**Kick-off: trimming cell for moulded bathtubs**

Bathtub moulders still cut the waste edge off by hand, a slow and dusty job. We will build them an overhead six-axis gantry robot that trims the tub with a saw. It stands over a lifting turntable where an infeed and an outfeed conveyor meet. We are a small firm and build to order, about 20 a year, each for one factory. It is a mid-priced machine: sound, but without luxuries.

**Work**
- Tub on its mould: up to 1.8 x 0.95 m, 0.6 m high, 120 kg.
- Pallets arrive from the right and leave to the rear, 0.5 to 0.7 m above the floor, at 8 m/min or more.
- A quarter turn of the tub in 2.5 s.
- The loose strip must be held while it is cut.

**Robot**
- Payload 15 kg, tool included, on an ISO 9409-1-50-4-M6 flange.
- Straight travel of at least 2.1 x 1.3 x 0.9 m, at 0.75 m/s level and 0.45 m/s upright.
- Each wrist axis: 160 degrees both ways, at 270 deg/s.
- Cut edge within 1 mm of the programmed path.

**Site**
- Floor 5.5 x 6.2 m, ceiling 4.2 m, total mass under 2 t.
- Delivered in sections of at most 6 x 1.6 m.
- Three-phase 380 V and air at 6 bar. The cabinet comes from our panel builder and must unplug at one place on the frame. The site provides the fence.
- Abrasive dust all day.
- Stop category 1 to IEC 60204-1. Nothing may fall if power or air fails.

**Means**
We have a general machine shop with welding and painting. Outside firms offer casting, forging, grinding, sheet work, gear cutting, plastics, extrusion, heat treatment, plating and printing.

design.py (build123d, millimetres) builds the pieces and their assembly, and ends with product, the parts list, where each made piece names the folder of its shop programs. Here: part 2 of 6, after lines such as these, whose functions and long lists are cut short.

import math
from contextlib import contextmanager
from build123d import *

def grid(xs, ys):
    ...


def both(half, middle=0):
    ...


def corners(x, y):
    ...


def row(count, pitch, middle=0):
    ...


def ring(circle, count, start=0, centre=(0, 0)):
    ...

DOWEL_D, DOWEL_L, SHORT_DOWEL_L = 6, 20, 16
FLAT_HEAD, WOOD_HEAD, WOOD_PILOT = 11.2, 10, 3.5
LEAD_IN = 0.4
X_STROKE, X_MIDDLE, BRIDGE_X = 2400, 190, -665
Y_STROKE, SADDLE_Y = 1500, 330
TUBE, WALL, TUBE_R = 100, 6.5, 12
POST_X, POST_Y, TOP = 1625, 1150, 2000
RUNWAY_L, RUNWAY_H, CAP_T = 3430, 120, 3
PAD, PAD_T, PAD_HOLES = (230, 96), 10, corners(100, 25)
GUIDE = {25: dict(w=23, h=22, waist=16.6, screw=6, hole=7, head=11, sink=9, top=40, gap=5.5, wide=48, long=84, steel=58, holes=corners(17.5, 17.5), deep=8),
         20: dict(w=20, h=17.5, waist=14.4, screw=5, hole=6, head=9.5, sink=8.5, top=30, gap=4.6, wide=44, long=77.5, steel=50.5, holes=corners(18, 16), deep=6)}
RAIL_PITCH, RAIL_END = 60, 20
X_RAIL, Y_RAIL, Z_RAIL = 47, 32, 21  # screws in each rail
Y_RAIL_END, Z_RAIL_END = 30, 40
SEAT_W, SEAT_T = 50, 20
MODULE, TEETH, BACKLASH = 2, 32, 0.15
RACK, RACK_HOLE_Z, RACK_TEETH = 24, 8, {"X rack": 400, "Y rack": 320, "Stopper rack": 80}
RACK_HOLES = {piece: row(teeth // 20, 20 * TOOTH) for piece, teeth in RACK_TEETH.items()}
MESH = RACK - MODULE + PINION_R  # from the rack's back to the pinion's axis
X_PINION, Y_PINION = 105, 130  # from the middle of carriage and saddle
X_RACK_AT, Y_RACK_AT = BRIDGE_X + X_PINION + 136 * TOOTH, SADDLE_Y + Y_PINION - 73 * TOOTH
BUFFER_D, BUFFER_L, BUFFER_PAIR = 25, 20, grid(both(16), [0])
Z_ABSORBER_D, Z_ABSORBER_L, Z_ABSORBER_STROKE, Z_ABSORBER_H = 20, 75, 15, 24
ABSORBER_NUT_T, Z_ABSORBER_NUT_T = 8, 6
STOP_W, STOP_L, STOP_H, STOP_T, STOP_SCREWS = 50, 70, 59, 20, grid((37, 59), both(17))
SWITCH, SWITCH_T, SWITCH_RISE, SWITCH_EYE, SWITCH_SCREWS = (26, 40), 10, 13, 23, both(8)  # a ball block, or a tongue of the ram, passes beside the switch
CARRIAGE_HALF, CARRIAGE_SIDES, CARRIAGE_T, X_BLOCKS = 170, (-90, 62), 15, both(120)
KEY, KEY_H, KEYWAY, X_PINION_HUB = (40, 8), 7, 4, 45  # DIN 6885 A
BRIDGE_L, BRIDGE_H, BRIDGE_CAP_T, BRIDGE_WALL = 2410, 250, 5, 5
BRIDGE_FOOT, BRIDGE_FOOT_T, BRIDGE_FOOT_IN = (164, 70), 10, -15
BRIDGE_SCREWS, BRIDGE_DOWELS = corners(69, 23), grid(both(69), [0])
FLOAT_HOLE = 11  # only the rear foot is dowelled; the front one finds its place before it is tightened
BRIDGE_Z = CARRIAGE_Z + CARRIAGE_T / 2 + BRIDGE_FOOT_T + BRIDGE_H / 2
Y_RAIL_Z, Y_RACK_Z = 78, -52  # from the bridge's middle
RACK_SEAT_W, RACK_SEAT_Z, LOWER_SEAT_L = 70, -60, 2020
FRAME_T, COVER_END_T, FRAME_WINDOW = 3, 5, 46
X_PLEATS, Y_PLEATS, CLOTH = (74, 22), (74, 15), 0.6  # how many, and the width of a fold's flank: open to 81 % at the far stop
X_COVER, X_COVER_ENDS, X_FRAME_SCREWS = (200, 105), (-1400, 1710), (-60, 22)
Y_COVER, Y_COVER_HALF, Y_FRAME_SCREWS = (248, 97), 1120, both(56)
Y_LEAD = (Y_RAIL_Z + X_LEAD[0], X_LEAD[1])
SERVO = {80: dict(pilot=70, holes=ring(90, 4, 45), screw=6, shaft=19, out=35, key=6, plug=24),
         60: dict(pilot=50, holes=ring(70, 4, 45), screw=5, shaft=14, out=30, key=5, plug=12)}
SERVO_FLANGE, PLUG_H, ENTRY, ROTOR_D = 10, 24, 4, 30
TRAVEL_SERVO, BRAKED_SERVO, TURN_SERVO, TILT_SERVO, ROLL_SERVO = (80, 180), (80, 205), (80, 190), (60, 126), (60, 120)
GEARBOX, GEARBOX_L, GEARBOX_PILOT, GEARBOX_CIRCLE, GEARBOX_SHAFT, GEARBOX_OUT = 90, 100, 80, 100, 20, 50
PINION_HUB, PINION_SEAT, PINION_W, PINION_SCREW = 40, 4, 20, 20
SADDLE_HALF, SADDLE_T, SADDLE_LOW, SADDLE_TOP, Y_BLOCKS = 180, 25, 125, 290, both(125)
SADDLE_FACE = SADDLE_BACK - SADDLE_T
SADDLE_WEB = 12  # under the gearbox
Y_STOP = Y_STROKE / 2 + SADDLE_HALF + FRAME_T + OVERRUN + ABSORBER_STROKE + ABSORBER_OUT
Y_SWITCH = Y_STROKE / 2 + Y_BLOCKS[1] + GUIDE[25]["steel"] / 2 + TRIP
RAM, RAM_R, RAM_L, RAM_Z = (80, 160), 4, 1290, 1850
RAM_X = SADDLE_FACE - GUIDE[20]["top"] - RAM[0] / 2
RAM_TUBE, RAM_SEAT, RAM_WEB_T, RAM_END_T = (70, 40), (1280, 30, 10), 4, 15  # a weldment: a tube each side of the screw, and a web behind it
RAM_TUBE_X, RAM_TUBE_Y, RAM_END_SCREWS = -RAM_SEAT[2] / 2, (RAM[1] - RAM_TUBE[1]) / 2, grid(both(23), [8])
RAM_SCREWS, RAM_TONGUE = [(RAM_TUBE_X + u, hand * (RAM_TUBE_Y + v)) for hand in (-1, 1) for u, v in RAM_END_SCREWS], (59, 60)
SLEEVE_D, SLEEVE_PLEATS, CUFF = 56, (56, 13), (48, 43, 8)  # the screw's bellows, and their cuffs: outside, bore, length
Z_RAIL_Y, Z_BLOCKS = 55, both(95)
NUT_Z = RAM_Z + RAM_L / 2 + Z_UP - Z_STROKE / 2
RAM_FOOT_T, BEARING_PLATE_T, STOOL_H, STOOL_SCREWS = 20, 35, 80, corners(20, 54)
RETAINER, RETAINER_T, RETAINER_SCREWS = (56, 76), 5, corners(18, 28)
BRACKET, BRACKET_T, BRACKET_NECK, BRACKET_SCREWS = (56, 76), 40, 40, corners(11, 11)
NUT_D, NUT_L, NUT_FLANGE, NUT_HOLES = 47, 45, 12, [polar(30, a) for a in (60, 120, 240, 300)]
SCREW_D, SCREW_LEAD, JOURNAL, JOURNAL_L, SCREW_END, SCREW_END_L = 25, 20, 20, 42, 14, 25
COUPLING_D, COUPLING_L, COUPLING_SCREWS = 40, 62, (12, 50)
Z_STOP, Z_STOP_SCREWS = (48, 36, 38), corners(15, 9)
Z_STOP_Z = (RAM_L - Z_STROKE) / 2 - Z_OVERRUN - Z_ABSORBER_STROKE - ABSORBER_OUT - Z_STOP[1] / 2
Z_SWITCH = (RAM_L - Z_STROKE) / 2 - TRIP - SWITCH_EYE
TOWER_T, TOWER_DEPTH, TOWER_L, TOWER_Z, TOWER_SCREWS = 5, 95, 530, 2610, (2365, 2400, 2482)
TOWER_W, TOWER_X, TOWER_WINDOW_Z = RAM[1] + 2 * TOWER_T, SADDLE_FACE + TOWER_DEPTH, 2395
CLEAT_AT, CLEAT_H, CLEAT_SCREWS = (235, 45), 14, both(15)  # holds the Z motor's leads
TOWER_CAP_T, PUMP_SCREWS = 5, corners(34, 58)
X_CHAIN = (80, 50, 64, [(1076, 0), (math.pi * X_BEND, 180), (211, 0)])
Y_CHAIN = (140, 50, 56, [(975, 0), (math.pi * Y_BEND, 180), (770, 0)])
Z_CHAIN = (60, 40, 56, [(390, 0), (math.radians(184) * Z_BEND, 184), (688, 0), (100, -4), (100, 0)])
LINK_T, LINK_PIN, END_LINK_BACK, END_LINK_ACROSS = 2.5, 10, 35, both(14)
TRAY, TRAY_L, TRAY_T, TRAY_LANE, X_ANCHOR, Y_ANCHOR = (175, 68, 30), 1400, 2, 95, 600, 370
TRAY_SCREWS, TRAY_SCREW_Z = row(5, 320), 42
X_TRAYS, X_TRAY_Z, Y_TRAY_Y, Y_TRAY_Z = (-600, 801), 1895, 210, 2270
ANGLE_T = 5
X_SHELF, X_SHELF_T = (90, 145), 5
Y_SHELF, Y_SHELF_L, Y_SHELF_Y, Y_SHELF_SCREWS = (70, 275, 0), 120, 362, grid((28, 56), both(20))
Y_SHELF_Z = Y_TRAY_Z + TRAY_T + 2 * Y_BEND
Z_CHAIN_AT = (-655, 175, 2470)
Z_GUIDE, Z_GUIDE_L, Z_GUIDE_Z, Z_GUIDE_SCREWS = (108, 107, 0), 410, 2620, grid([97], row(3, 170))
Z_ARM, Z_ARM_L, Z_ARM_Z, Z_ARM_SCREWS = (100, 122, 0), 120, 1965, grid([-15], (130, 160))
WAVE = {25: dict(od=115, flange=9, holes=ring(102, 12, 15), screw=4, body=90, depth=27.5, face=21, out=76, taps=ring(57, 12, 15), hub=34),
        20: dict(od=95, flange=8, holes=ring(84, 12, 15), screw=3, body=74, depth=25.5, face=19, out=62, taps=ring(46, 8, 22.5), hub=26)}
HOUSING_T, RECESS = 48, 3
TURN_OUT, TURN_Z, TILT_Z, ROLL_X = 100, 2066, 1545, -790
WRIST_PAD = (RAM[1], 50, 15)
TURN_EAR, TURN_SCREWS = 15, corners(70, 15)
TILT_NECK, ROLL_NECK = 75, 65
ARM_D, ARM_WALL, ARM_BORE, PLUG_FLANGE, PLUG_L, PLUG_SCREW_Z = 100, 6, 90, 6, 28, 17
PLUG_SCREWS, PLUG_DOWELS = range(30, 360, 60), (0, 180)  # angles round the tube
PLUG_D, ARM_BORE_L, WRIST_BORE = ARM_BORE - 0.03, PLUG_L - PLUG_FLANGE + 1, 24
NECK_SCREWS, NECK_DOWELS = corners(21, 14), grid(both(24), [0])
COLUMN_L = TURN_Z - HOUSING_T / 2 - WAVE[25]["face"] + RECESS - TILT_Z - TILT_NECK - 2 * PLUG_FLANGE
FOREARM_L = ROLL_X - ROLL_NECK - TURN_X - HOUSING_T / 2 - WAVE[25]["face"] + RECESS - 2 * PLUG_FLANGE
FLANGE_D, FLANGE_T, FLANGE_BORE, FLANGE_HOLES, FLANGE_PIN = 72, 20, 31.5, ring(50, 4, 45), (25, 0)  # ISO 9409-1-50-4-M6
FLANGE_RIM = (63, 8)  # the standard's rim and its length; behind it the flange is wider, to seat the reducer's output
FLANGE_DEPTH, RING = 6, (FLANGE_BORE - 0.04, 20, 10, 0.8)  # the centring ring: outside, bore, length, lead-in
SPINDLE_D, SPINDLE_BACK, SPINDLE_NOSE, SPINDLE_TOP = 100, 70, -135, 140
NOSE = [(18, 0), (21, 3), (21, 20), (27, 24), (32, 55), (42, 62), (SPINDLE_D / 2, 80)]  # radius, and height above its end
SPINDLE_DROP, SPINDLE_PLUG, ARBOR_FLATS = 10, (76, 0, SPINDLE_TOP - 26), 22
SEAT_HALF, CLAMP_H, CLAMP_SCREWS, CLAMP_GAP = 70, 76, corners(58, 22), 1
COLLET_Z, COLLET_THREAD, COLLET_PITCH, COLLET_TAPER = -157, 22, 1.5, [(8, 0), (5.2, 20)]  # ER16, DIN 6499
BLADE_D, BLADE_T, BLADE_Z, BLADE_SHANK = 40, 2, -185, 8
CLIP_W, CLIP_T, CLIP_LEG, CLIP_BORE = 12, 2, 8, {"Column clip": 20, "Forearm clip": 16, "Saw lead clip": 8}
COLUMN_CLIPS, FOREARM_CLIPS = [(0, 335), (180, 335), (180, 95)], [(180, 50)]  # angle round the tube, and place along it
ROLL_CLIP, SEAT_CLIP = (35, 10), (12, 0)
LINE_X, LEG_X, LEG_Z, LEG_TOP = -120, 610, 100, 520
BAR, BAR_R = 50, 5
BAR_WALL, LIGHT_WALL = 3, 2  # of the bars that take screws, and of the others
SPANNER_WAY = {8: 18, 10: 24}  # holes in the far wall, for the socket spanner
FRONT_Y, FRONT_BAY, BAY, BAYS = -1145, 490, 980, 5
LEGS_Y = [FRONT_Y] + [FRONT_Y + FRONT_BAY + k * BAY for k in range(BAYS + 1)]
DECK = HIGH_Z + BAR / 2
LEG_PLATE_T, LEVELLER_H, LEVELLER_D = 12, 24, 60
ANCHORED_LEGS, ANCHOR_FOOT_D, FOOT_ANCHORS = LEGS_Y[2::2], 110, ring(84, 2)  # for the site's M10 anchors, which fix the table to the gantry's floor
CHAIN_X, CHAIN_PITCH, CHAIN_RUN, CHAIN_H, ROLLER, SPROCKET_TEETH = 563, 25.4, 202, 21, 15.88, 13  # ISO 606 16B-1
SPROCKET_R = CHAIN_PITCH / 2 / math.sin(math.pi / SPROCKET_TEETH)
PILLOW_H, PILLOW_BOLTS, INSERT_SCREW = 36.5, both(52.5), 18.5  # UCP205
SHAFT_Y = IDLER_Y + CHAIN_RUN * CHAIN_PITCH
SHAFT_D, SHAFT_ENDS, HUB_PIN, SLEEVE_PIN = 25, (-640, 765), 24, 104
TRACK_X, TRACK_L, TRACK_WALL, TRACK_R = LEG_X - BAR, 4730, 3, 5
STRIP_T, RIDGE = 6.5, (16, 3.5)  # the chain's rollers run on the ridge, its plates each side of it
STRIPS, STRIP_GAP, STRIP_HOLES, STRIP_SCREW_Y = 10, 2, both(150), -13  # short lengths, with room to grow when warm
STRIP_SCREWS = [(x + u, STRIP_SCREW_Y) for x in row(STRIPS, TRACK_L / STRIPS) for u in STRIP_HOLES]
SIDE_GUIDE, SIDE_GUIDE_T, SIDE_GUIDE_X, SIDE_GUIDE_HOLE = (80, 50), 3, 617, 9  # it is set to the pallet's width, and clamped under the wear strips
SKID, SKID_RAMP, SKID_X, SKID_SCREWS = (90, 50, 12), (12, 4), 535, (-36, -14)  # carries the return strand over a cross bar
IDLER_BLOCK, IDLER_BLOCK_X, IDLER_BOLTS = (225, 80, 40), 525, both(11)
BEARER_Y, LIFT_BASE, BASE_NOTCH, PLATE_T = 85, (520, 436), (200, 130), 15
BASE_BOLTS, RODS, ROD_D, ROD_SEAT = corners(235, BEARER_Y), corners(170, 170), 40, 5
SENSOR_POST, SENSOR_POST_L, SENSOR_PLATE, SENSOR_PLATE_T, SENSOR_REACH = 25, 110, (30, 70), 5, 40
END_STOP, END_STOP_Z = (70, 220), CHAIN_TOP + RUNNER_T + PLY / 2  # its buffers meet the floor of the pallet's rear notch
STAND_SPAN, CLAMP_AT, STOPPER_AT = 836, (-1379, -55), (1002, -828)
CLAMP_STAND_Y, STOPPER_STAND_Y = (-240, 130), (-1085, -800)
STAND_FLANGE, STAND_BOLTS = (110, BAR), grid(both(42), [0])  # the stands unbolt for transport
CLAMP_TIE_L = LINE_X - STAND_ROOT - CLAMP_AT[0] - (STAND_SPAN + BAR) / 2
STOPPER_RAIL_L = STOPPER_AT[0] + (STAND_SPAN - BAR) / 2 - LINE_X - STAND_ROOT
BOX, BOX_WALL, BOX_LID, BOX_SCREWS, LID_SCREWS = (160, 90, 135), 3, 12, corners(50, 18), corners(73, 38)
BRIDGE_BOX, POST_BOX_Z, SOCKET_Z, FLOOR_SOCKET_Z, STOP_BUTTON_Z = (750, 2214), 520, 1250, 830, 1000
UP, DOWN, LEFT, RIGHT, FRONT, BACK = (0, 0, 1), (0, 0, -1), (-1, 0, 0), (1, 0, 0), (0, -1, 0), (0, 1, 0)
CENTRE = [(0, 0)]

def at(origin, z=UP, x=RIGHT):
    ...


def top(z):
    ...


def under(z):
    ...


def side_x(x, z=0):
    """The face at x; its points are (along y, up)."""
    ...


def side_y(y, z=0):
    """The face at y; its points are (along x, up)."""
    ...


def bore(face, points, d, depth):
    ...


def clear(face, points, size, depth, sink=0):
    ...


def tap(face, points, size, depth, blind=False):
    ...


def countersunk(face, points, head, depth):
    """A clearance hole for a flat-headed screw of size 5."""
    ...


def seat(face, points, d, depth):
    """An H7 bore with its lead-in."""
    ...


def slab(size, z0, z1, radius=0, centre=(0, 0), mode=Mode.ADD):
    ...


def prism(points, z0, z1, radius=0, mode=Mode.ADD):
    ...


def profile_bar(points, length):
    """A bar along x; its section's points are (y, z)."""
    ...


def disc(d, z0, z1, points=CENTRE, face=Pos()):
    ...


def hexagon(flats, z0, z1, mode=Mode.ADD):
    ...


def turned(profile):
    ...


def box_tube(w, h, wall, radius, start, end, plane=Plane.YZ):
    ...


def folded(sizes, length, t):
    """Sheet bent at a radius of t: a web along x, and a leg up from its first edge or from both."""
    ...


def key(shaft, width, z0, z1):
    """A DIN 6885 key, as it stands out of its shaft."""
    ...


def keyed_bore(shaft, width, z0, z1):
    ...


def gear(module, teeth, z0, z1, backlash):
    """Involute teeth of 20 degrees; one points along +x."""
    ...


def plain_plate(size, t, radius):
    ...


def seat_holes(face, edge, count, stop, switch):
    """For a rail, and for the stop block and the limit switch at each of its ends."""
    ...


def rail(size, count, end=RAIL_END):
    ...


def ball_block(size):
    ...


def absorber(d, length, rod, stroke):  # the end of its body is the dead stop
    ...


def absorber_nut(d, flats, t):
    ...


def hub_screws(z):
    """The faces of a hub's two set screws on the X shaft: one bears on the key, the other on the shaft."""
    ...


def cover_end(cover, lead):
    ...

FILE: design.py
def make_y_cover_end():
    return cover_end(Y_COVER, Y_LEAD)


def bellows(cover, length, pleats):
    """A pleated hood along z, open toward -y."""
    (count, flank), folds = pleats, []
    depth = math.sqrt(flank ** 2 - (length / (2 * count)) ** 2)
    for k in range(2 * count + 1):
        x, y, z = cover[0] / 2 - k % 2 * depth, cover[1] - k % 2 * depth, length * k / (2 * count)
        half = [(x - CLOTH, y - CLOTH), (x - CLOTH, 2), (x, 2), (x, y)]
        folds.append(Face(Wire.make_polygon([(u, v, z) for u, v in half] + [(-u, v, z) for u, v in reversed(half)])))
    with BuildPart() as hood:
        loft(folds, ruled=True, clean=False)
    return hood.part


def make_folding_bellows_left():
    return bellows(X_COVER, BRIDGE_X - X_COVER_ENDS[0] - CARRIAGE_HALF - FRAME_T, X_PLEATS)


def make_folding_bellows_right():
    return bellows(X_COVER, X_COVER_ENDS[1] - BRIDGE_X - CARRIAGE_HALF - FRAME_T, X_PLEATS)


def make_folding_bellows_front():
    return bellows(Y_COVER, Y_COVER_HALF + SADDLE_Y - SADDLE_HALF - FRAME_T, Y_PLEATS)


def make_folding_bellows_rear():
    return bellows(Y_COVER, Y_COVER_HALF - SADDLE_Y - SADDLE_HALF - FRAME_T, Y_PLEATS)


# ======== Servos and gearboxes: the flange lies on z = 0, the shaft points up
def servo_plugs(sizes):
    """Where the power plug and the encoder plug sit along the motor."""
    return (52 - sizes[1], 16 - sizes[1])


def servo(sizes):
    frame, length = sizes
    s = SERVO[frame]
    with BuildPart() as motor:
        slab((frame, frame), 32 - length, 0, 5)
        bore(top(-SERVO_FLANGE), corners(frame / 2 - 4, frame / 2 - 4), frame * 0.3, length)  # flutes for the screws
        slab((frame - 8, frame - 8), -length, 32 - length, frame * 0.37)  # encoder cap
        disc(s["pilot"] - 0.03, 0, 3)
        clear(top(0), s["holes"], s["screw"], SERVO_FLANGE)
        disc(frame / 4, -6, s["plug"], grid([0], servo_plugs(sizes)), side_x(frame / 2))  # keyed plugs
        bore(side_x(frame / 2 + s["plug"]), grid([0], servo_plugs(sizes)), 7.2, ENTRY)
        bore(top(3), CENTRE, s["shaft"] + 0.2, 43.2)
        bore(top(-14.8), CENTRE, ROTOR_D + 0.2, 25.4)
    return motor.part


def servo_shaft(sizes):
    s = SERVO[sizes[0]]
    with BuildPart() as shaft:
        disc(ROTOR_D, -40, -15)
        disc(s["shaft"], -15, s["out"])
        chamfer(shaft.edges().sort_by(Axis.Z)[-1], 0.5)
        key(s["shaft"], s["key"], 12, s["out"] - 2)
    return shaft.part


def make_travel_servo():
    return servo(TRAVEL_SERVO)


def make_travel_servo_shaft():
    return servo_shaft(TRAVEL_SERVO)


def make_braked_servo():
    return servo(BRAKED_SERVO)


def make_braked_servo_shaft():
    return servo_shaft(BRAKED_SERVO)


def make_gearbox():
    with BuildPart() as case:
        slab((GEARBOX, GEARBOX), -14, 0, 8)
        disc(82, 30 - GEARBOX_L, -14)
        slab((80, 80), -GEARBOX_L, 30 - GEARBOX_L, 5)
        disc(GEARBOX_PILOT - 0.03, 0, 3)
        bore(top(3), CENTRE, 30.2, GEARBOX_L + 3)
        seat(under(-GEARBOX_L), CENTRE, SERVO[80]["pilot"], 4)
        tap(top(0), ring(GEARBOX_CIRCLE, 4, 45), 6, 14)
        tap(under(-GEARBOX_L), SERVO[80]["holes"], 6, 14)
    return case.part


def make_gearbox_output():
    with BuildPart() as shaft:
        disc(30, -50, PINION_SEAT)
        disc(GEARBOX_SHAFT, PINION_SEAT, GEARBOX_OUT)
        chamfer(shaft.edges().sort_by(Axis.Z)[-1], 0.5)
        key(GEARBOX_SHAFT, 6, 10, GEARBOX_OUT - 4)
    return shaft.part


def make_gearbox_input():
    with BuildPart() as sleeve:
        disc(30, 5 - GEARBOX_L, -50.5)
        keyed_bore(SERVO[80]["shaft"], 6, 5 - GEARBOX_L, SERVO[80]["out"] + 0.1 - GEARBOX_L)
    return sleeve.part


def pinion(module, teeth, backlash, hub=PINION_HUB, shaft=GEARBOX_SHAFT, key_width=6):
    with BuildPart() as wheel:
        gear(module, teeth, GEARBOX_OUT - PINION_W, GEARBOX_OUT, backlash)
        disc(hub, PINION_SEAT, GEARBOX_OUT - PINION_W)
        keyed_bore(shaft, key_width, PINION_SEAT, GEARBOX_OUT)
        tap(side_y(hub / 2, PINION_SCREW), CENTRE, 6, hub / 2)
    return wheel.part


def make_pinion():
    return pinion(MODULE, TEETH, BACKLASH)


def make_x_pinion():
    with BuildPart() as wheel:
        add(pinion(MODULE, TEETH, BACKLASH, X_PINION_HUB, SHAFT_D, KEY[1]))
        tap(hub_screws(PINION_SCREW)[0], CENTRE, 6, X_PINION_HUB / 2)
    return wheel.part


# ======== Bridge and Y axis
def make_bridge():
    face = at((TUBE / 2, 0, -BRIDGE_Z), RIGHT, BACK)
    with BuildPart() as tube:
        box_tube(TUBE, BRIDGE_H, BRIDGE_WALL, TUBE_R, *both(BRIDGE_L / 2), Plane.XZ)
        tap(face * Pos(Y_TRAY_Y, Y_TRAY_Z), grid(TRAY_SCREWS, [TRAY_SCREW_Z]), 6, BRIDGE_WALL)
        tap(face * Pos(*BRIDGE_BOX), BOX_SCREWS, 5, BRIDGE_WALL)
    return tube.part


def make_bridge_cap():
    return plain_plate((TUBE - BRIDGE_WALL, BRIDGE_H - BRIDGE_WALL), BRIDGE_CAP_T, 8)


def make_bridge_foot():
    with BuildPart() as plate:
        slab(BRIDGE_FOOT, 0, BRIDGE_FOOT_T, 4)
        bore(top(BRIDGE_FOOT_T), BRIDGE_SCREWS, FLOAT_HOLE, BRIDGE_FOOT_T)
        bore(top(BRIDGE_FOOT_T), BRIDGE_DOWELS, DOWEL_D, BRIDGE_FOOT_T)
    return plate.part


def make_upper_seat():  # ground in one plane with the lower seat, on the welded bridge
    with BuildPart() as bar:
        slab((2 * (Y_STOP + STOP_L), SEAT_W), 0, SEAT_T)
        seat_holes(top(SEAT_T), side_y(-SEAT_W / 2, SEAT_T / 2), Y_RAIL, Y_STOP, Y_SWITCH)
    return bar.part


def make_lower_seat():
    with BuildPart() as bar:
        slab((LOWER_SEAT_L, RACK_SEAT_W), 0, SEAT_T)
        tap(top(SEAT_T), grid(row(Y_RAIL, RAIL_PITCH), [-Y_RAIL_Z - RACK_SEAT_Z]), 6, SEAT_T)
        tap(top(SEAT_T), [(u - Y_RACK_AT, Y_RACK_Z + RACK_HOLE_Z - RACK_SEAT_Z) for u in RACK_HOLES["Y rack"]], 6, SEAT_T)
    return bar.part


def make_y_rail():
    return rail(25, Y_RAIL, Y_RAIL_END)


def make_y_block():
    return ball_block(25)


def make_saddle():
    face, neck, nut = top(SADDLE_T), RAM[1] / 2, NUT_Z - BRIDGE_Z
    drive = (-Y_PINION, Y_RACK_Z + MESH)
    half = [(SADDLE_HALF, -SADDLE_LOW), (SADDLE_HALF, SADDLE_LOW), (neck, SADDLE_LOW), (neck, SADDLE_TOP)]
    with BuildPart() as plate:
        prism(half + [(-x, y) for x, y in reversed(half)], 0, SADDLE_T, 9)
        slab((GEARBOX + 42, GEARBOX + 2), SADDLE_WEB, SADDLE_T, 9, (drive[0] - 20, drive[1]), Mode.SUBTRACT)
        seat(top(SADDLE_WEB), [drive], GEARBOX_PILOT, SADDLE_WEB)
        clear(top(SADDLE_WEB), ring(GEARBOX_CIRCLE, 4, 45, drive), 6, SADDLE_WEB)
        clear(face, [(x + u, y + v) for x, y in grid(Y_BLOCKS, both(Y_RAIL_Z)) for u, v in GUIDE[25]["holes"]], 6, SADDLE_T, sink=7)
        clear(face, [(x + v, nut + y + u) for x, y in grid(both(Z_RAIL_Y), Z_BLOCKS) for u, v in GUIDE[20]["holes"]], 5, SADDLE_T)
        clear(face * Pos(0, nut), BRACKET_SCREWS, 6, SADDLE_T)
        clear(face, [(u, y + v) for y in both(Z_STOP_Z, nut) for u, v in Z_STOP_SCREWS], 6, SADDLE_T)
        tap(face, grid(SWITCH_SCREWS, both(Z_SWITCH, nut)), 4, 11, blind=True)
        bore(face, [(0, nut + 42)], 14, SADDLE_T)  # way for the Z switches' leads
        for hand in (-1, 1):
            tap(at((hand * SADDLE_HALF, 0, SADDLE_T / 2), (hand, 0, 0), BACK), grid(Y_FRAME_SCREWS, [0]), 5, 11, blind=True)
            tap(at((hand * neck, -BRIDGE_Z, SADDLE_T / 2), (hand, 0, 0), BACK), grid(TOWER_SCREWS, [0]), 6, 15, blind=True)
    return plate.part


def make_tower():
    with BuildPart() as hood:
        folded((TOWER_W, TOWER_DEPTH, TOWER_DEPTH), TOWER_L, TOWER_T)
        clear(side_x(TOWER_W), [(z - TOWER_Z, TOWER_DEPTH - SADDLE_T / 2) for z in TOWER_SCREWS], 6, TOWER_W)
        guide = Z_CHAIN_AT[0] + Z_CHAIN[1] / 2 + ANGLE_T - TOWER_X
        tap(side_x(TOWER_W), [(Z_GUIDE_Z - TOWER_Z + v, u - guide) for u, v in Z_GUIDE_SCREWS], 5, TOWER_T)
        tap(top(TOWER_T), [(TOWER_W / 2 + SADDLE_Y - Y_SHELF_Y + v, Y_SHELF_Z - TOWER_Z - u) for u, v in Y_SHELF_SCREWS], 5, TOWER_T)
        tap(side_x(0), grid([-CLEAT_AT[0]], [CLEAT_AT[1] + u for u in CLEAT_SCREWS]), 5, TOWER_T)
        slab((50, 30), 0, TOWER_T, 10, (TOWER_W / 2, TOWER_WINDOW_Z - TOWER_Z), Mode.SUBTRACT)  # cable window
    return hood.part


def make_cable_cleat():
    with BuildPart() as cleat:
        slab((42, 16), 0, CLEAT_H, 3)
        slab((17, 16), 0, 7.2, mode=Mode.SUBTRACT)
        clear(top(CLEAT_H), grid(CLEAT_SCREWS, [0]), 5, CLEAT_H)
    return cleat.part


def make_tower_cap():
    with BuildPart() as plate:
        slab((TOWER_DEPTH, TOWER_W), 0, TOWER_CAP_T, 2 * TOWER_T)
        tap(top(TOWER_CAP_T), PUMP_SCREWS, 5, TOWER_CAP_T)
    return plate.part


PUMP_PLUG, PUMP_OUTLET = side_y(58, 60), side_x(27, 30) * Pos(20, 0)


def make_grease_pump():
    with BuildPart() as pump:
        slab((82, 130), 0, 6, 6)
        slab((54, 56), 6, 95, 8, (0, 30))
        disc(58, 6, 30, [(0, -28)])
        clear(top(6), PUMP_SCREWS, 5, 6)
        bore(PUMP_PLUG, CENTRE, 5.2, ENTRY)
        bore(PUMP_OUTLET, CENTRE, 4.2, ENTRY)
    return pump.part


def make_grease_cartridge():
    with BuildPart() as cup:
        disc(54, 30, 110, [(0, -28)])
        fillet(cup.edges().sort_by(Axis.Z)[-1], 10)
    return cup.part


# ======== Ram and Z axis
def make_ram_tube():
    with BuildPart() as tube:
        box_tube(*RAM_TUBE, BAR_WALL, BAR_R, RAM_END_T, RAM_L - RAM_END_T, Plane.XY)
        tap(Pos(-RAM_TUBE_X, 0) * side_y(-RAM_TUBE[1] / 2), Z_ARM_SCREWS, 5, BAR_WALL)
    return tube.part


def make_ram_web():
    with BuildPart() as bar:
        slab((RAM_SEAT[0], RAM[1] - 2 * RAM_TUBE[1]), 0, RAM_WEB_T)
    return bar.part


def make_ram_seat():  # both are ground in one plane on the welded ram
    with BuildPart() as bar:
        slab(RAM_SEAT, 0, RAM_SEAT[2])
        tap(top(RAM_SEAT[2]), grid(row(Z_RAIL, RAIL_PITCH), [RAM_TUBE_Y - Z_RAIL_Y]), 5, RAM_SEAT[2])
    return bar.part


def make_ram_end():  # ground square to the seats
    with BuildPart() as block:
        slab(RAM_TUBE, 0, RAM_END_T)
        tap(top(RAM_END_T), RAM_END_SCREWS, 6, RAM_END_T)
    return block.part


def make_wrist_pad():
    with BuildPart() as bar:
        slab(WRIST_PAD, 0, WRIST_PAD[2])
        tap(top(WRIST_PAD[2]), TURN_SCREWS, 6, WRIST_PAD[2])
    return bar.part


def ram_outline(t):
    """The ram's outline, with the tongue that passes a limit switch and meets a shock absorber."""
    x, y, tip, side = RAM[0] / 2, RAM[1] / 2, RAM_TONGUE[0], RAM_TONGUE[1] / 2
    with BuildSketch() as outline:
        Polygon((-x, -y), (x, -y), (x, -side), (tip, -side), (tip, side), (x, side), (x, y), (-x, y), align=None)
        fillet([v for v in outline.vertices() if v.X != x or abs(v.Y) == y], RAM_R)
        fillet([v for v in outline.vertices() if abs(v.X - x) + abs(abs(v.Y) - side) < 0.1], 9)
    extrude(outline.sketch, amount=t)


def make_ram_foot():
    with BuildPart() as plate:
        ram_outline(RAM_FOOT_T)
        seat(top(RAM_FOOT_T), CENTRE, 42, 14)  # bearing 6004 floats here
        bore(top(RAM_FOOT_T), CENTRE, 32, 17)
        clear(under(0), RAM_SCREWS, 6, RAM_FOOT_T, sink=7)
    return plate.part


def make_bearing_plate():
    with BuildPart() as plate:
        ram_outline(BEARING_PLATE_T)
        seat(under(0), CENTRE, 47, 28)  # two bearings 7204
        bore(under(0), CENTRE, 42, BEARING_PLATE_T)
        tap(under(0), RETAINER_SCREWS, 5, 13, blind=True)
        clear(top(BEARING_PLATE_T), RAM_SCREWS, 6, BEARING_PLATE_T, sink=7)
        tap(top(BEARING_PLATE_T), STOOL_SCREWS, 6, 14, blind=True)
    return plate.part


def make_bearing_retainer():
    with BuildPart() as plate:
        slab(RETAINER, 0, RETAINER_T, 6)
        bore(top(RETAINER_T), CENTRE, 40, RETAINER_T)
        clear(top(RETAINER_T), RETAINER_SCREWS, 5, RETAINER_T)
    return plate.part


def make_motor_stool():
    with BuildPart() as block:
        slab(RAM, 0, STOOL_H, RAM_R)
        seat(top(STOOL_H), CENTRE, SERVO[80]["pilot"], 6)
        bore(top(STOOL_H), CENTRE, 56, STOOL_H)
        tap(top(STOOL_H), SERVO[80]["holes"], 6, 12, blind=True)
        clear(top(STOOL_H), STOOL_SCREWS, 6, STOOL_H, sink=42)
        bore(side_x(RAM[0] / 2, JOURNAL_L + COUPLING_SCREWS[1] - BEARING_PLATE_T), CENTRE, 14, RAM[0] / 2)  # for the coupling's key
    return block.part


def make_nut_bracket():
    x, y, reach, neck = BRACKET[0] / 2, BRACKET[1] / 2, SADDLE_FACE - RAM_X, BRACKET_NECK / 2
    with BuildPart() as block:
        with BuildSketch(Plane.XY.offset(-BRACKET_T / 2)) as outline:
            Polygon((-x, -y), (x - 10, -y), (x, -neck), (reach, -neck), (reach, neck), (x, neck), (x - 10, y), (-x, y), align=None)
            fillet(outline.vertices().filter_by_position(Axis.X, -x, x), 9)
        extrude(amount=BRACKET_T)
        seat(top(BRACKET_T / 2), CENTRE, NUT_D, BRACKET_T)
        tap(top(BRACKET_T / 2), NUT_HOLES, 6, 15, blind=True)
        tap(side_x(reach), BRACKET_SCREWS, 6, 17, blind=True)
    return block.part


def make_z_stop():
    with BuildPart() as block:
        slab((Z_STOP[0], Z_STOP[2]), *both(Z_STOP[1] / 2), 1, (0, Z_STOP[2] / 2 - Z_ABSORBER_H))
        tap(top(Z_STOP[1] / 2), CENTRE, Z_ABSORBER_D, Z_STOP[1])  # M20 x 1.5
        tap(side_y(-Z_ABSORBER_H), Z_STOP_SCREWS, 6, 17, blind=True)
    return block.part


def make_z_shock_absorber():
    return absorber(Z_ABSORBER_D, Z_ABSORBER_L, 6, Z_ABSORBER_STROKE)


def make_z_absorber_nut():
    return absorber_nut(Z_ABSORBER_D, 24, Z_ABSORBER_NUT_T)


def make_z_rail():
    return rail(20, Z_RAIL, Z_RAIL_END)


def make_z_block():
    return ball_block(20)


def ball_screw(length, tail):
    end = length + JOURNAL_L
    with BuildPart() as screw:
        disc(JOURNAL, -tail, end)
        disc(SCREW_D, 0, length)
        disc(SCREW_END, end, end + SCREW_END_L)
        chamfer([screw.edges().sort_by(Axis.Z)[k] for k in (0, -1)], 0.5)
        key(SCREW_END, 5, end + 3, end + SCREW_END_L - 2)
    return screw.part


def make_ball_screw():
    return ball_screw(RAM_L, 14)


def screw_bellows(length):  # keeps the saw's dust off the screw
    (count, flank), (outside, inside, cuff) = SLEEVE_PLEATS, CUFF
    rise = (length - 2 * cuff) / (2 * count)
    folds = [(SLEEVE_D / 2 - (k + 1) % 2 * math.sqrt(flank ** 2 - rise ** 2), cuff + k * rise) for k in range(1, 2 * count)]
    outer, inner = [[(d / 2, 0), (d / 2, cuff), *[(r - t, z) for r, z in folds], (d / 2, length - cuff), (d / 2, length)] for d, t in ((outside, 0), (inside, 2 * CLOTH))]
    with BuildPart() as sleeve:
        turned(outer + inner[::-1])
    return sleeve.part


def make_upper_screw_bellows():
    return screw_bellows(RAM_Z + RAM_L - RETAINER_T - NUT_Z - BRACKET_T / 2 - NUT_FLANGE)


def make_lower_screw_bellows():
    return screw_bellows(NUT_Z + BRACKET_T / 2 - NUT_L - RAM_Z)

def make_ball_nut():
    with BuildPart() as nut:
        disc(74, 0, NUT_FLANGE)
        slab((56, 80), 0, NUT_FLANGE, mode=Mode.INTERSECT)
        disc(NUT_D - 0.03, -NUT_L, 0)
        bore(top(NUT_FLANGE), CENTRE, SCREW_D + 0.1, NUT_L + NUT_FLANGE)
        clear(top(NUT_FLANGE), NUT_HOLES, 6, NUT_FLANGE)
    return nut.part


def inner_ring(outside, width):
    """A bearing's inner ring; its row of balls is drawn as a ridge."""
    r, mid = JOURNAL / 2, (JOURNAL + outside) / 4
    with BuildPart() as race:
        turned([(r, 0), (mid - 2, 0), (mid - 2, width / 2 - 3), (mid + 3, width / 2 - 1), (mid + 3, width / 2 + 1), (mid - 2, width / 2 + 3), (mid - 2, width), (r, width)])
    return race.part


def outer_ring(outside, width):
    r, mid = outside / 2, (JOURNAL + outside) / 4
    with BuildPart() as race:
        turned([(r, 0), (r, width), (mid + 2, width), (mid + 2, width / 2 + 1.5), (mid + 3.05, width / 2 + 1.05), (mid + 3.05, width / 2 - 1.05), (mid + 2, width / 2 - 1.5), (mid + 2, 0)])
    return race.part


def make_thrust_inner_ring():
    return inner_ring(47, 14)


def make_thrust_outer_ring():
    return outer_ring(47, 14)


def make_tail_inner_ring():
    return inner_ring(42, 12)


def make_tail_outer_ring():
    return outer_ring(42, 12)


def make_bearing_nut():
    with BuildPart() as nut:
        disc(30, 0, 13)
        slab((27, 40), 7, 13, mode=Mode.INTERSECT)
        disc(30, 0, 7)
        tap(top(13), CENTRE, JOURNAL, 13)  # M20 x 1
    return nut.part


def make_coupling():
    with BuildPart() as hubs:
        disc(COUPLING_D, 0, 26)
        disc(COUPLING_D - 6, 26, COUPLING_L - 26)  # disc pack
        disc(COUPLING_D, COUPLING_L - 26, COUPLING_L)
        keyed_bore(SCREW_END, 5, 0, 26)
        keyed_bore(SERVO[80]["shaft"], 6, COUPLING_L - 26, COUPLING_L)
        tap(side_y(-COUPLING_D / 2), grid([0], COUPLING_SCREWS), 6, COUPLING_D / 2)
    return hubs.part


# ======== Energy chains and what carries them
def chain_point(chain, along):
    """Place and heading at a distance from the fixed end."""
    x = y = heading = 0
    for length, turn in chain[3]:
        run = min(along, length)
        swing = math.radians(turn) * run / length
        chord = run if not swing else 2 * run / swing * math.sin(swing / 2)
        x, y = x + chord * math.cos(heading + swing / 2), y + chord * math.sin(heading + swing / 2)
        heading, along = heading + swing, along - run
    return Pos(x, y) * Rot(0, 0, math.degrees(heading))


def chain_length(chain):
    return sum(length for length, _ in chain[3])


def energy_chain(chain):
    width, height, pitch, _ = chain
    count = round(chain_length(chain) / pitch)
    pitch = chain_length(chain) / count
    pins = [chain_point(chain, k * pitch) for k in range(count + 1)]
    links = [chain_point(chain, (k + 0.5) * pitch) for k in range(count)]
    edge = [pins[0] * Pos(-12, 0), *pins[1:-1], pins[-1] * Pos(12, 0)]
    inside = width / 2 - 2 * LINK_T
    with BuildPart() as belt:
        with BuildSketch(Plane.XY.offset(inside)):  # side bands with their pivot holes
            Polygon(*[(p * Pos(0, 2 - height / 2)).position for p in edge], *[(p * Pos(0, height / 2 - 2)).position for p in reversed(edge)], align=None)
            with Locations(*pins):
                Circle(LINK_PIN / 2 + 0.1, mode=Mode.SUBTRACT)
        extrude(amount=LINK_T, dir=UP)
        with BuildSketch(Plane.XY.offset(inside + LINK_T)):  # each link's outer cheek
            with Locations(*links):
                Rectangle(pitch - 18, height)
        extrude(amount=LINK_T)
        with BuildSketch():  # cross bars
            with Locations(*[link * Pos(0, y) for link in links for y in both(height / 2 - 1.5)]):
                Rectangle(pitch - 30, 3)
        extrude(amount=inside + LINK_T)
        mirror(about=Plane.XY)
    return belt.part


def ears(chain):
    """The screws of a moving end link lie beside the chain."""
    return both(chain[0] / 2 + 8)


def end_link(chain, across):
    """Its cheeks spring in, and their studs snap into the chain's last pivot holes."""
    half, floor = chain[0] / 2 - 2 * LINK_T - 0.1, -chain[1] / 2
    with BuildPart() as link:
        slab((28, 6), *both(max(half, across[1] + 7)), centre=(-34, floor + 3))
        for z in (half - LINK_T, -half):
            prism([(-48, floor), (-20, floor), (8, -10), (8, 10), (-48, 10)], z, z + LINK_T)
        for face in (top(half), under(-half)):
            disc(LINK_PIN, 0, 0.7, face=face)
        clear(at((0, floor + 6, 0), BACK), grid([-END_LINK_BACK], across), 5, 6)
    return link.part


def make_cable_drag_chain_x():
    return energy_chain(X_CHAIN)


def make_cable_drag_chain_y():
    return energy_chain(Y_CHAIN)


def make_cable_drag_chain_z():
    return energy_chain(Z_CHAIN)


def make_end_link_x():
    return end_link(X_CHAIN, END_LINK_ACROSS)


def make_towing_link_x():
    return end_link(X_CHAIN, ears(X_CHAIN))


def make_end_link_y():
    return end_link(Y_CHAIN, END_LINK_ACROSS)


def make_towing_link_y():
    return end_link(Y_CHAIN, ears(Y_CHAIN))


def make_end_link_z():
    return end_link(Z_CHAIN, END_LINK_ACROSS)


def make_towing_link_z():
    return end_link(Z_CHAIN, ears(Z_CHAIN))


X_CHAIN_START = at((X_TRAYS[1] - X_ANCHOR - END_LINK_BACK, POST_Y + TUBE / 2 + TRAY_LANE, X_TRAY_Z + TRAY_T + X_CHAIN[1] / 2), BACK, LEFT)
Y_CHAIN_START = at((BRIDGE_X + TUBE / 2 + TRAY_LANE, Y_TRAY_Y + Y_ANCHOR - END_LINK_BACK, Y_TRAY_Z + TRAY_T + Y_CHAIN[1] / 2), LEFT, FRONT)
Z_CHAIN_START = at(Z_CHAIN_AT, FRONT, UP)
X_CHAIN_END, Y_CHAIN_END, Z_CHAIN_END = [start * Pos(chain_point(chain, chain_length(chain)).position)
                                         for start, chain in ((X_CHAIN_START, X_CHAIN), (Y_CHAIN_START, Y_CHAIN), (Z_CHAIN_START, Z_CHAIN))]


def make_chain_tray():
    with BuildPart() as tray:
        folded(TRAY, TRAY_L, TRAY_T)
        clear(side_x(TRAY_T), grid(TRAY_SCREWS, [TRAY_SCREW_Z]), 6, TRAY_T)
        clear(top(TRAY_T) * Pos(TRAY_LANE, 0), grid(END_LINK_ACROSS, (X_ANCHOR, Y_ANCHOR)), 5, TRAY_T)
    return tray.part


def make_x_chain_shelf():
    end = X_CHAIN_END.position
    with BuildPart() as plate:
        slab(X_SHELF, 0, X_SHELF_T, 2, (0, X_SHELF[1] / 2))
        tap(top(X_SHELF_T) * Pos(end.X + END_LINK_BACK - BRIDGE_X, end.Y - BRIDGE_L / 2 - BRIDGE_CAP_T), grid([0], ears(X_CHAIN)), 5, X_SHELF_T)
    return plate.part


def make_y_chain_shelf():
    end = Y_CHAIN_END.position
    with BuildPart() as angle:
        folded(Y_SHELF, Y_SHELF_L, ANGLE_T)
        clear(top(ANGLE_T), Y_SHELF_SCREWS, 5, ANGLE_T)
        tap(side_x(ANGLE_T, end.X - TOWER_X), grid([end.Y + END_LINK_BACK - Y_SHELF_Y], ears(Y_CHAIN)), 5, ANGLE_T)
    return angle.part


def make_z_chain_guide():
    with BuildPart() as angle:
        folded(Z_GUIDE, Z_GUIDE_L, ANGLE_T)
        clear(top(ANGLE_T), Z_GUIDE_SCREWS, 5, ANGLE_T)
        tap(side_x(ANGLE_T, SADDLE_Y - TOWER_W / 2 - Z_CHAIN_AT[1]), grid([Z_GUIDE_Z - Z_CHAIN_AT[2] + END_LINK_BACK], END_LINK_ACROSS), 5, ANGLE_T)
    return angle.part


def make_z_chain_arm():
    end = Z_CHAIN_END.position
    with BuildPart() as angle:
        folded(Z_ARM, Z_ARM_L, ANGLE_T)
        clear(top(ANGLE_T) * Pos(RAM_X - end.X - Z_CHAIN[1] / 2, RAM_Z - Z_ARM_Z), Z_ARM_SCREWS, 5, ANGLE_T)
        tap(side_x(ANGLE_T, SADDLE_Y - RAM[1] / 2 - end.Y), grid([end.Z - END_LINK_BACK - Z_ARM_Z], ears(Z_CHAIN)), 5, ANGLE_T)
    return angle.part


# ======== Wrist: each housing takes its reducer from +z and its motor from -z
def drive_seats(size, frame):
    w, s = WAVE[size], SERVO[frame]
    seat(top(HOUSING_T / 2), CENTRE, w["body"], w["depth"] + 0.5)
    seat(under(-HOUSING_T / 2), CENTRE, s["pilot"], HOUSING_T)
    tap(top(HOUSING_T / 2), w["holes"], w["screw"], 13, blind=True)
    tap(under(-HOUSING_T / 2), s["holes"], s["screw"], 12, blind=True)


def make_turn_housing():
    nose, ear = WAVE[25]["od"] / 2 + 0.5, RAM[1] / 2
    half = [(46, 0), (46, TURN_OUT - TURN_EAR), (ear, TURN_OUT - TURN_EAR), (ear, TURN_OUT)]
    with BuildPart() as housing:
        with BuildSketch() as outline:
            Circle(nose)
            Polygon(*half, *[(-x, y) for x, y in reversed(half)], align=None)
            fillet([v for v in outline.vertices() if abs(abs(v.X) - half[0][0]) < 0.1], 12)
        extrude(amount=HOUSING_T / 2, both=True)
        drive_seats(25, TURN_SERVO[0])
        clear(side_y(TURN_OUT), TURN_SCREWS, 6, TURN_EAR)
    return housing.part


def housing_nose(size):
    return WAVE[size]["od"] / 2 + 1.5


def necked_housing(size, frame, neck):
    nose = housing_nose(size)
    with BuildPart() as housing:
        with BuildSketch() as outline:
            Circle(nose)
            Rectangle(2 * nose, neck, align=(Align.CENTER, Align.MIN))
            fillet(outline.vertices().group_by(Axis.Y)[-1], 10)
        extrude(amount=HOUSING_T / 2, both=True)
        drive_seats(size, frame)
        tap(side_y(neck), NECK_SCREWS, 6, 14, blind=True)
        bore(side_y(neck), NECK_DOWELS, DOWEL_D, 14)
    return housing.part


def make_tilt_housing():
    return necked_housing(25, TILT_SERVO[0], TILT_NECK)


def make_roll_housing():
    with BuildPart() as housing:
        add(necked_housing(20, ROLL_SERVO[0], ROLL_NECK))
        tap(side_x(housing_nose(20)), [ROLL_CLIP], 5, 9, blind=True)
    return housing.part


def wave_case(size):
    w = WAVE[size]
    with BuildPart() as case:
        disc(w["body"] - 0.03, -w["depth"], w["face"] - 5)
        chamfer(case.edges().filter_by(GeomType.CIRCLE), 0.8)
        disc(w["od"], 0, w["flange"])
        clear(top(w["flange"]), w["holes"], w["screw"], w["flange"])
        bore(top(w["face"]), CENTRE, w["out"] + 0.2, w["face"] - 2)  # the output turns in here, on crossed rollers
        bore(top(2), CENTRE, w["hub"] + 2.4, w["depth"] + 2)
    return case.part


def wave_output(size):
    w = WAVE[size]
    with BuildPart() as output:
        disc(w["out"] - 0.03, 2.2, w["face"])
        chamfer(output.edges().filter_by(GeomType.CIRCLE), 0.5)
        disc(w["hub"] + 2.2, -20, 2.2)  # flexspline
        bore(top(1.7), CENTRE, w["hub"] + 0.2, 22)
        tap(top(w["face"]), w["taps"], 4, 12)
    return output.part


def wave_generator(size, frame):
    s = SERVO[frame]
    with BuildPart() as hub:
        disc(WAVE[size]["hub"], 6 - HOUSING_T, 1.5)
        keyed_bore(s["shaft"], s["key"], 6 - HOUSING_T, s["out"] + 0.1 - HOUSING_T)
    return hub.part


def make_turn_reducer():
    return wave_case(25)


def make_turn_output():
    return wave_output(25)


def make_turn_wave_generator():
    return wave_generator(25, TURN_SERVO[0])


def make_turn_servo():
    return servo(TURN_SERVO)


def make_turn_servo_shaft():
    return servo_shaft(TURN_SERVO)


def make_tilt_reducer():
    return wave_case(25)


def make_tilt_output():
    return wave_output(25)


def make_tilt_wave_generator():
    return wave_generator(25, TILT_SERVO[0])


def make_tilt_servo():
    return servo(TILT_SERVO)


def make_tilt_servo_shaft():
    return servo_shaft(TILT_SERVO)


def make_roll_reducer():
    return wave_case(20)


def make_roll_output():
    return wave_output(20)


def make_roll_wave_generator():
    return wave_generator(20, ROLL_SERVO[0])


def make_roll_servo():
    return servo(ROLL_SERVO)


def make_roll_servo_shaft():
    return servo_shaft(ROLL_SERVO)


def radial(z, angles, radius=ARM_D / 2):
    """The faces round a wrist tube at these angles."""
    return [Rot(0, 0, angle) * side_x(radius, z) for angle in angles]


def plug_blank():
    r, spigot = ARM_D / 2, PLUG_D / 2
    turned([(0, 0), (r - LEAD_IN, 0), (r, LEAD_IN), (r, PLUG_FLANGE), (spigot, PLUG_FLANGE), (spigot, PLUG_L - 1), (spigot - 1, PLUG_L), (0, PLUG_L)])
    for face in radial(PLUG_SCREW_Z, PLUG_SCREWS, spigot):
        tap(face, CENTRE, 5, 12, blind=True)
    for face in radial(PLUG_SCREW_Z, PLUG_DOWELS, spigot):
        bore(face, CENTRE, DOWEL_D, 13)


def make_output_plug():
    with BuildPart() as plug:
        plug_blank()
        seat(under(0), CENTRE, WAVE[25]["out"], RECESS)
        bore(top(PLUG_L), CENTRE, WRIST_BORE, PLUG_L)
        clear(top(PLUG_L), WAVE[25]["taps"], 4, PLUG_L)
    return plug.part


def make_neck_plug():
    with BuildPart() as plug:
        plug_blank()
        clear(top(PLUG_L), NECK_SCREWS, 6, PLUG_L)
        bore(top(PLUG_L), NECK_DOWELS, DOWEL_D, PLUG_L)
    return plug.part


def arm_tube(length, clips):
    """Its faced and bored ends sit on the plugs; dowels clock it and carry the torque, countersunk screws hold it on."""
    with BuildPart() as tube:
        disc(ARM_D, 0, length)
        bore(top(length), CENTRE, ARM_D - 2 * ARM_WALL, length)
        for end in (under(0), top(length)):
            seat(end, CENTRE, ARM_BORE, ARM_BORE_L)
        for z in both(length / 2 - PLUG_SCREW_Z + PLUG_FLANGE, length / 2):
            for face in radial(z, PLUG_SCREWS):
                countersunk(face, CENTRE, FLAT_HEAD, 2 * ARM_WALL)
            for face in radial(z, PLUG_DOWELS):
                bore(face, CENTRE, DOWEL_D, 2 * ARM_WALL)
        for angle, z in clips:
            tap(*radial(z, [angle]), CENTRE, 5, 2 * ARM_WALL)
    return tube.part


def make_wrist_column():
    return arm_tube(COLUMN_L, COLUMN_CLIPS)


def make_forearm():
    return arm_tube(FOREARM_L, FOREARM_CLIPS)


def clip_eye(piece):
    """The middle of a P-clip's loop, from its screw; z runs along the leads."""
    return at((CLIP_BORE[piece] / 2 + CLIP_LEG, 0, CLIP_BORE[piece] / 2 + CLIP_T), BACK)


def p_clip(piece):  # band and rubber liner are drawn as one
    d, eye = CLIP_BORE[piece], clip_eye(piece)
    with BuildPart() as clip:
        slab((eye.position.X + CLIP_W / 2, CLIP_W), 0, CLIP_T, centre=(eye.position.X / 2 - CLIP_W / 4, 0))
        disc(d + 2 * CLIP_T - 0.2, *both(CLIP_W / 2 + 1), face=eye)
        bore(eye * top(CLIP_W), CENTRE, d + 0.2, 2 * CLIP_W)
        clear(top(CLIP_T), CENTRE, 5, CLIP_T)
    return clip.part


def make_column_clip():
    return p_clip("Column clip")


def make_forearm_clip():
    return p_clip("Forearm clip")


def make_saw_lead_clip():
    return p_clip("Saw lead clip")


def make_tool_flange():
    with BuildPart() as flange:
        disc(FLANGE_D, 0, FLANGE_T - FLANGE_RIM[1])
        disc(FLANGE_RIM[0], FLANGE_T - FLANGE_RIM[1], FLANGE_T)
        chamfer([flange.edges().sort_by(Axis.Z)[k] for k in (0, -1)], LEAD_IN)
        seat(under(0), CENTRE, WAVE[20]["out"], RECESS)
        seat(top(FLANGE_T), CENTRE, FLANGE_BORE, FLANGE_DEPTH)
        bore(top(FLANGE_T), CENTRE, WRIST_BORE, FLANGE_T)
        clear(top(FLANGE_T), WAVE[20]["taps"], 4, FLANGE_T, sink=5)
        tap(top(FLANGE_T), FLANGE_HOLES, 6, FLANGE_T)
        bore(top(FLANGE_T), [FLANGE_PIN], DOWEL_D, FLANGE_T)
    return flange.part


def make_centring_ring():
    d, hole, length, lead = RING
    with BuildPart() as bush:
        disc(d, 0, length)
        chamfer(bush.edges().filter_by(GeomType.CIRCLE), lead)
        bore(top(length), CENTRE, hole, length)
    return bush.part


def clamp_half(back, flat):
    """Half of the spindle's split housing, on the +y side of the gap."""
    with BuildSketch() as outline:
        Polygon((-SEAT_HALF, CLAMP_GAP), (SEAT_HALF, CLAMP_GAP), (SEAT_HALF, 30), (flat, back), (-flat, back), (-SEAT_HALF, 30), align=None)
        fillet(outline.vertices().filter_by_position(Axis.Y, 20, back), 20)
        Circle(SPINDLE_D / 2, mode=Mode.SUBTRACT)
    extrude(outline.sketch, amount=CLAMP_H / 2, both=True)


def make_spindle_seat():
    back = at((0, SPINDLE_BACK, 0), BACK)
    with BuildPart() as block:
        clamp_half(SPINDLE_BACK, 46)
        tap(at((0, CLAMP_GAP, 0), FRONT), CLAMP_SCREWS, 6, 16, blind=True)
        clear(at((0, 0, 0), FRONT), FLANGE_HOLES, 6, SPINDLE_BACK, sink=SPINDLE_BACK - 13)
        seat(back, CENTRE, FLANGE_BORE, 4.2)
        bore(back, [FLANGE_PIN], DOWEL_D, 14)
        tap(side_x(SEAT_HALF), [SEAT_CLIP], 5, 9, blind=True)
    return block.part


def make_spindle_cap():
    with BuildPart() as block:
        clamp_half(60, 28)
        clear(at((0, 60, 0), BACK), CLAMP_SCREWS, 6, 60, sink=44)
    return block.part


def make_saw_spindle():
    with BuildPart() as motor:
        turned([(0, SPINDLE_NOSE), *[(r, SPINDLE_NOSE + z) for r, z in NOSE], (SPINDLE_D / 2, SPINDLE_TOP), (0, SPINDLE_TOP)])
        bore(under(SPINDLE_NOSE), CENTRE, 25.2, 40.2)
    return motor.part


def make_spindle_fan_cowl():
    with BuildPart() as cowl:
        disc(120, SPINDLE_TOP, SPINDLE_TOP + 42)
        fillet(cowl.edges().sort_by(Axis.Z)[-1], 8)
        bore(top(SPINDLE_TOP + 42), ring(76, 12) + ring(40, 6), 10, 4)  # air inlets
        slab((36, 30), SPINDLE_TOP, SPINDLE_TOP + 16, 4, (70, 0))
        disc(22, SPINDLE_PLUG[2], SPINDLE_TOP, [SPINDLE_PLUG[:2]])  # keyed plug
    return cowl.part


def make_saw_arbor():
    shoulder = COLLET_Z + 12
    with BuildPart() as arbor:
        turned([(0, COLLET_Z + 24), (COLLET_TAPER[1][0], COLLET_Z + 24), *[(r, COLLET_Z + z) for r, z in reversed(COLLET_TAPER)], (COLLET_THREAD / 2, COLLET_Z),
                (COLLET_THREAD / 2, shoulder), (12.5, shoulder), (12.5, SPINDLE_NOSE + 40), (0, SPINDLE_NOSE + 40)])
        for x in both(ARBOR_FLATS):  # flats for a spanner
            slab((ARBOR_FLATS, ARBOR_FLATS), shoulder + 1, SPINDLE_NOSE - 1, centre=(x, 0), mode=Mode.SUBTRACT)
    return arbor.part


def make_collet():
    r, length = BLADE_SHANK / 2, COLLET_TAPER[1][1]
    with BuildPart() as collet:
        turned([(r, -7.5), (5.5, -7.5), (8, -3), *COLLET_TAPER, (r, length)])
        slab((20, 0.5), -7.5, length - 4, mode=Mode.SUBTRACT)
        slab((0.5, 20), -3.5, length, mode=Mode.SUBTRACT)
    return collet.part


def make_collet_nut():
    with BuildPart() as nut:
        turned([(5.5, -7.5), (11, -7.5), (14, -4), (14, 10), (COLLET_THREAD / 2, 10), (COLLET_THREAD / 2, -2), (8.5, -2), (8, -3)])
        for x in both(25):
            slab((25, 25), -7.5, 2, centre=(x, 0), mode=Mode.SUBTRACT)  # flats
    return nut.part


def make_saw_blade():
    with BuildPart() as blade:
        with BuildSketch():
            Circle(BLADE_D / 2)
            with PolarLocations(BLADE_D / 2, 6):
                SlotOverall(10, 1.5, mode=Mode.SUBTRACT)  # gullets between the diamond segments
        extrude(amount=BLADE_T)
        disc(2 * BLADE_SHANK, BLADE_T, BLADE_T + 6)
        disc(BLADE_SHANK, BLADE_T, COLLET_Z + COLLET_TAPER[1][1] - BLADE_Z)
    return blade.part


# ======== Conveyor and side stands
def frame_bar(length, holes=(), size=10, wall=LIGHT_WALL):
    with BuildPart() as tube:
        box_tube(BAR, BAR, BAR_WALL if holes else wall, BAR_R, *both(length / 2))
        if holes:
            clear(top(BAR / 2), holes, size, BAR_WALL)
            bore(top(0), holes, SPANNER_WAY[size], BAR / 2)
        else:
            bore(under(-BAR / 2), CENTRE, 4.5, wall)  # vent for welding
    return tube.part


def make_conveyor_leg():
    return frame_bar(LEG_TOP - LEG_Z)


def make_cross_bar():
    return frame_bar(2 * LEG_X - BAR)


def make_upper_cross_bar():
    with BuildPart() as tube:
        add(frame_bar(2 * LEG_X - BAR, wall=BAR_WALL))
        tap(top(BAR / 2), [(hand * (SKID_X + x), 0) for hand in (-1, 1) for x in SKID_SCREWS], 5, BAR_WALL)
    return tube.part


def make_return_shoe():
    (length, width, height), (run, fall) = SKID, SKID_RAMP
    half = [(width / 2, 0), (width / 2, height - fall), (width / 2 - run, height)]
    with BuildPart() as shoe:
        profile_bar(half + [(-y, z) for y, z in reversed(half)], length)
        countersunk(top(height), grid(SKID_SCREWS, [0]), FLAT_HEAD, height)
    return shoe.part


def make_idler_bar():
    return frame_bar(2 * LEG_X - BAR, grid(both(IDLER_BLOCK_X), IDLER_BOLTS), 8)


def make_short_side_bar():
    return frame_bar(FRONT_BAY - BAR)


def make_side_bar():
    return frame_bar(BAY - BAR)


def make_drive_side_bar():
    return frame_bar(BAY - BAR, [(SHAFT_Y - LEGS_Y[-1] + BAY / 2 + u, 0) for u in PILLOW_BOLTS])


def make_lift_bearer():
    return frame_bar(2 * LEG_X - BAR, [(x, 0) for x, _ in BASE_BOLTS[::2]])


def make_stand_leg():
    return frame_bar(DECK - CAP_T - LEG_Z)


def make_clamp_stand_bar():
    return frame_bar(STAND_SPAN - BAR)


def make_clamp_stand_rung():
    return frame_bar(CLAMP_STAND_Y[1] - CLAMP_STAND_Y[0] - BAR)


def make_clamp_stand_tie():
    return frame_bar(CLAMP_TIE_L)


def make_end_stop():
    with BuildPart() as plate:
        slab(END_STOP, 0, PLATE_T, 4, (0, BUFFER_L - END_STOP[1] / 2))
        tap(top(PLATE_T), BUFFER_PAIR, 6, PLATE_T)
    return plate.part


def make_sensor_post():
    with BuildPart() as tube:
        box_tube(SENSOR_POST, SENSOR_POST, BAR_WALL, BAR_R, 0, SENSOR_POST_L, Plane.XY)
        bore(side_y(SENSOR_POST / 2, SENSOR_POST_L / 2), CENTRE, 4.5, BAR_WALL)  # vent for welding
    return tube.part


def make_sensor_plate():
    with BuildPart() as plate:
        slab(SENSOR_PLATE, 0, SENSOR_PLATE_T, 4, (0, SENSOR_REACH / 2))
        tap(top(SENSOR_PLATE_T), [(0, SENSOR_REACH)], 12, SENSOR_PLATE_T)  # M12 x 1
    return plate.part


def make_stand_pad():
    with BuildPart() as plate:
        slab(STAND_FLANGE, 0, PAD_T, 4)
        tap(top(PAD_T), STAND_BOLTS, 8, PAD_T)
    return plate.part


def make_stand_flange():
    with BuildPart() as plate:
        slab(STAND_FLANGE, 0, PAD_T, 4)
        clear(top(PAD_T), STAND_BOLTS, 8, PAD_T)
    return plate.part


def make_stopper_stand_bar():
    return frame_bar(STOPPER_RAIL_L)


def make_stopper_stand_rung():
    return frame_bar(STOPPER_STAND_Y[1] - STOPPER_STAND_Y[0] - BAR)


def make_leg_cap():
    return plain_plate((BAR - 2, BAR - 2), CAP_T, 4)


def make_leg_plate():
    with BuildPart() as plate:
        slab((BAR - 2, BAR - 2), 0, LEG_PLATE_T, 4)
        tap(top(LEG_PLATE_T), CENTRE, 12, LEG_PLATE_T)
    return plate.part


def make_levelling_foot():
    with BuildPart() as foot:
        turned([(0, 0), (LEVELLER_D / 2, 0), (LEVELLER_D / 2, 4), (11, LEVELLER_H - 7), (0, LEVELLER_H - 7)])
        hexagon(17, LEVELLER_H - 7, LEVELLER_H)
        disc(12, LEVELLER_H, LEVELLER_H + 100)
    return foot.part


def make_anchor_foot():
    with BuildPart() as foot:
        add(make_levelling_foot())
        disc(ANCHOR_FOOT_D, 0, 4)
        clear(top(4), FOOT_ANCHORS, 10, 4)
    return foot.part


def make_chain_track():
    with BuildPart() as tube:
        box_tube(BAR, BAR, TRACK_WALL, TRACK_R, *both(TRACK_L / 2))
        tap(top(BAR / 2), STRIP_SCREWS, 5, TRACK_WALL)
    return tube.part


def make_wear_strip():
    (inner, outer), crest = both(RIDGE[0] / 2, CHAIN_X - TRACK_X), STRIP_T + RIDGE[1]
    with BuildPart() as strip:
        profile_bar([(-BAR / 2, 0), (BAR / 2, 0), (BAR / 2, STRIP_T), (outer, STRIP_T), (outer, crest), (inner, crest), (inner, STRIP_T), (-BAR / 2, STRIP_T)],
                    TRACK_L / STRIPS - STRIP_GAP)
        countersunk(top(STRIP_T), grid(STRIP_HOLES, [STRIP_SCREW_Y]), FLAT_HEAD, STRIP_T)
    return strip.part


def make_side_guide():
    (width, height), t = SIDE_GUIDE, SIDE_GUIDE_T
    with BuildPart() as angle:
        profile_bar([(0, 0), (width, 0), (width, t), (t, t), (t, height), (0, height)], TRACK_L)
        bore(top(t), [(x, SIDE_GUIDE_X - TRACK_X - y) for x, y in STRIP_SCREWS], SIDE_GUIDE_HOLE, t)
    return angle.part


def chain_pin(step, run):
    """Place and heading of the chain, counted in pitches from the top of the idler."""
    lap, step = divmod(step, run + SPROCKET_TEETH / 2)
    place = Pos(min(step, run) * CHAIN_PITCH, 0) * Rot(0, 0, -max(step - run, 0) * 360 / SPROCKET_TEETH) * Pos(0, SPROCKET_R)
    return Pos(run * CHAIN_PITCH, 0) * Rot(0, 0, 180) * place if lap else place


def roller_chain(run):  # the plates of each side are drawn as one waisted band
    count = 2 * run + SPROCKET_TEETH
    edges = [[(chain_pin(k / 2, run) * Pos(0, hand * (CHAIN_H / 2 - k % 2 * 2.5))).position for k in range(2 * count)][::-1] for hand in (1, -1)]
    with BuildPart() as chain:
        with BuildSketch(Plane.XY.offset(8.5), Plane.XY.offset(-15.5)):
            add(Face(Wire.make_polygon(edges[0]), [Wire.make_polygon(edges[1])]))
        extrude(amount=7, dir=UP, clean=False)
        with Locations(*[chain_pin(k, run) for k in range(count)]):
            Cylinder(ROLLER / 2, 17)
    return chain.part
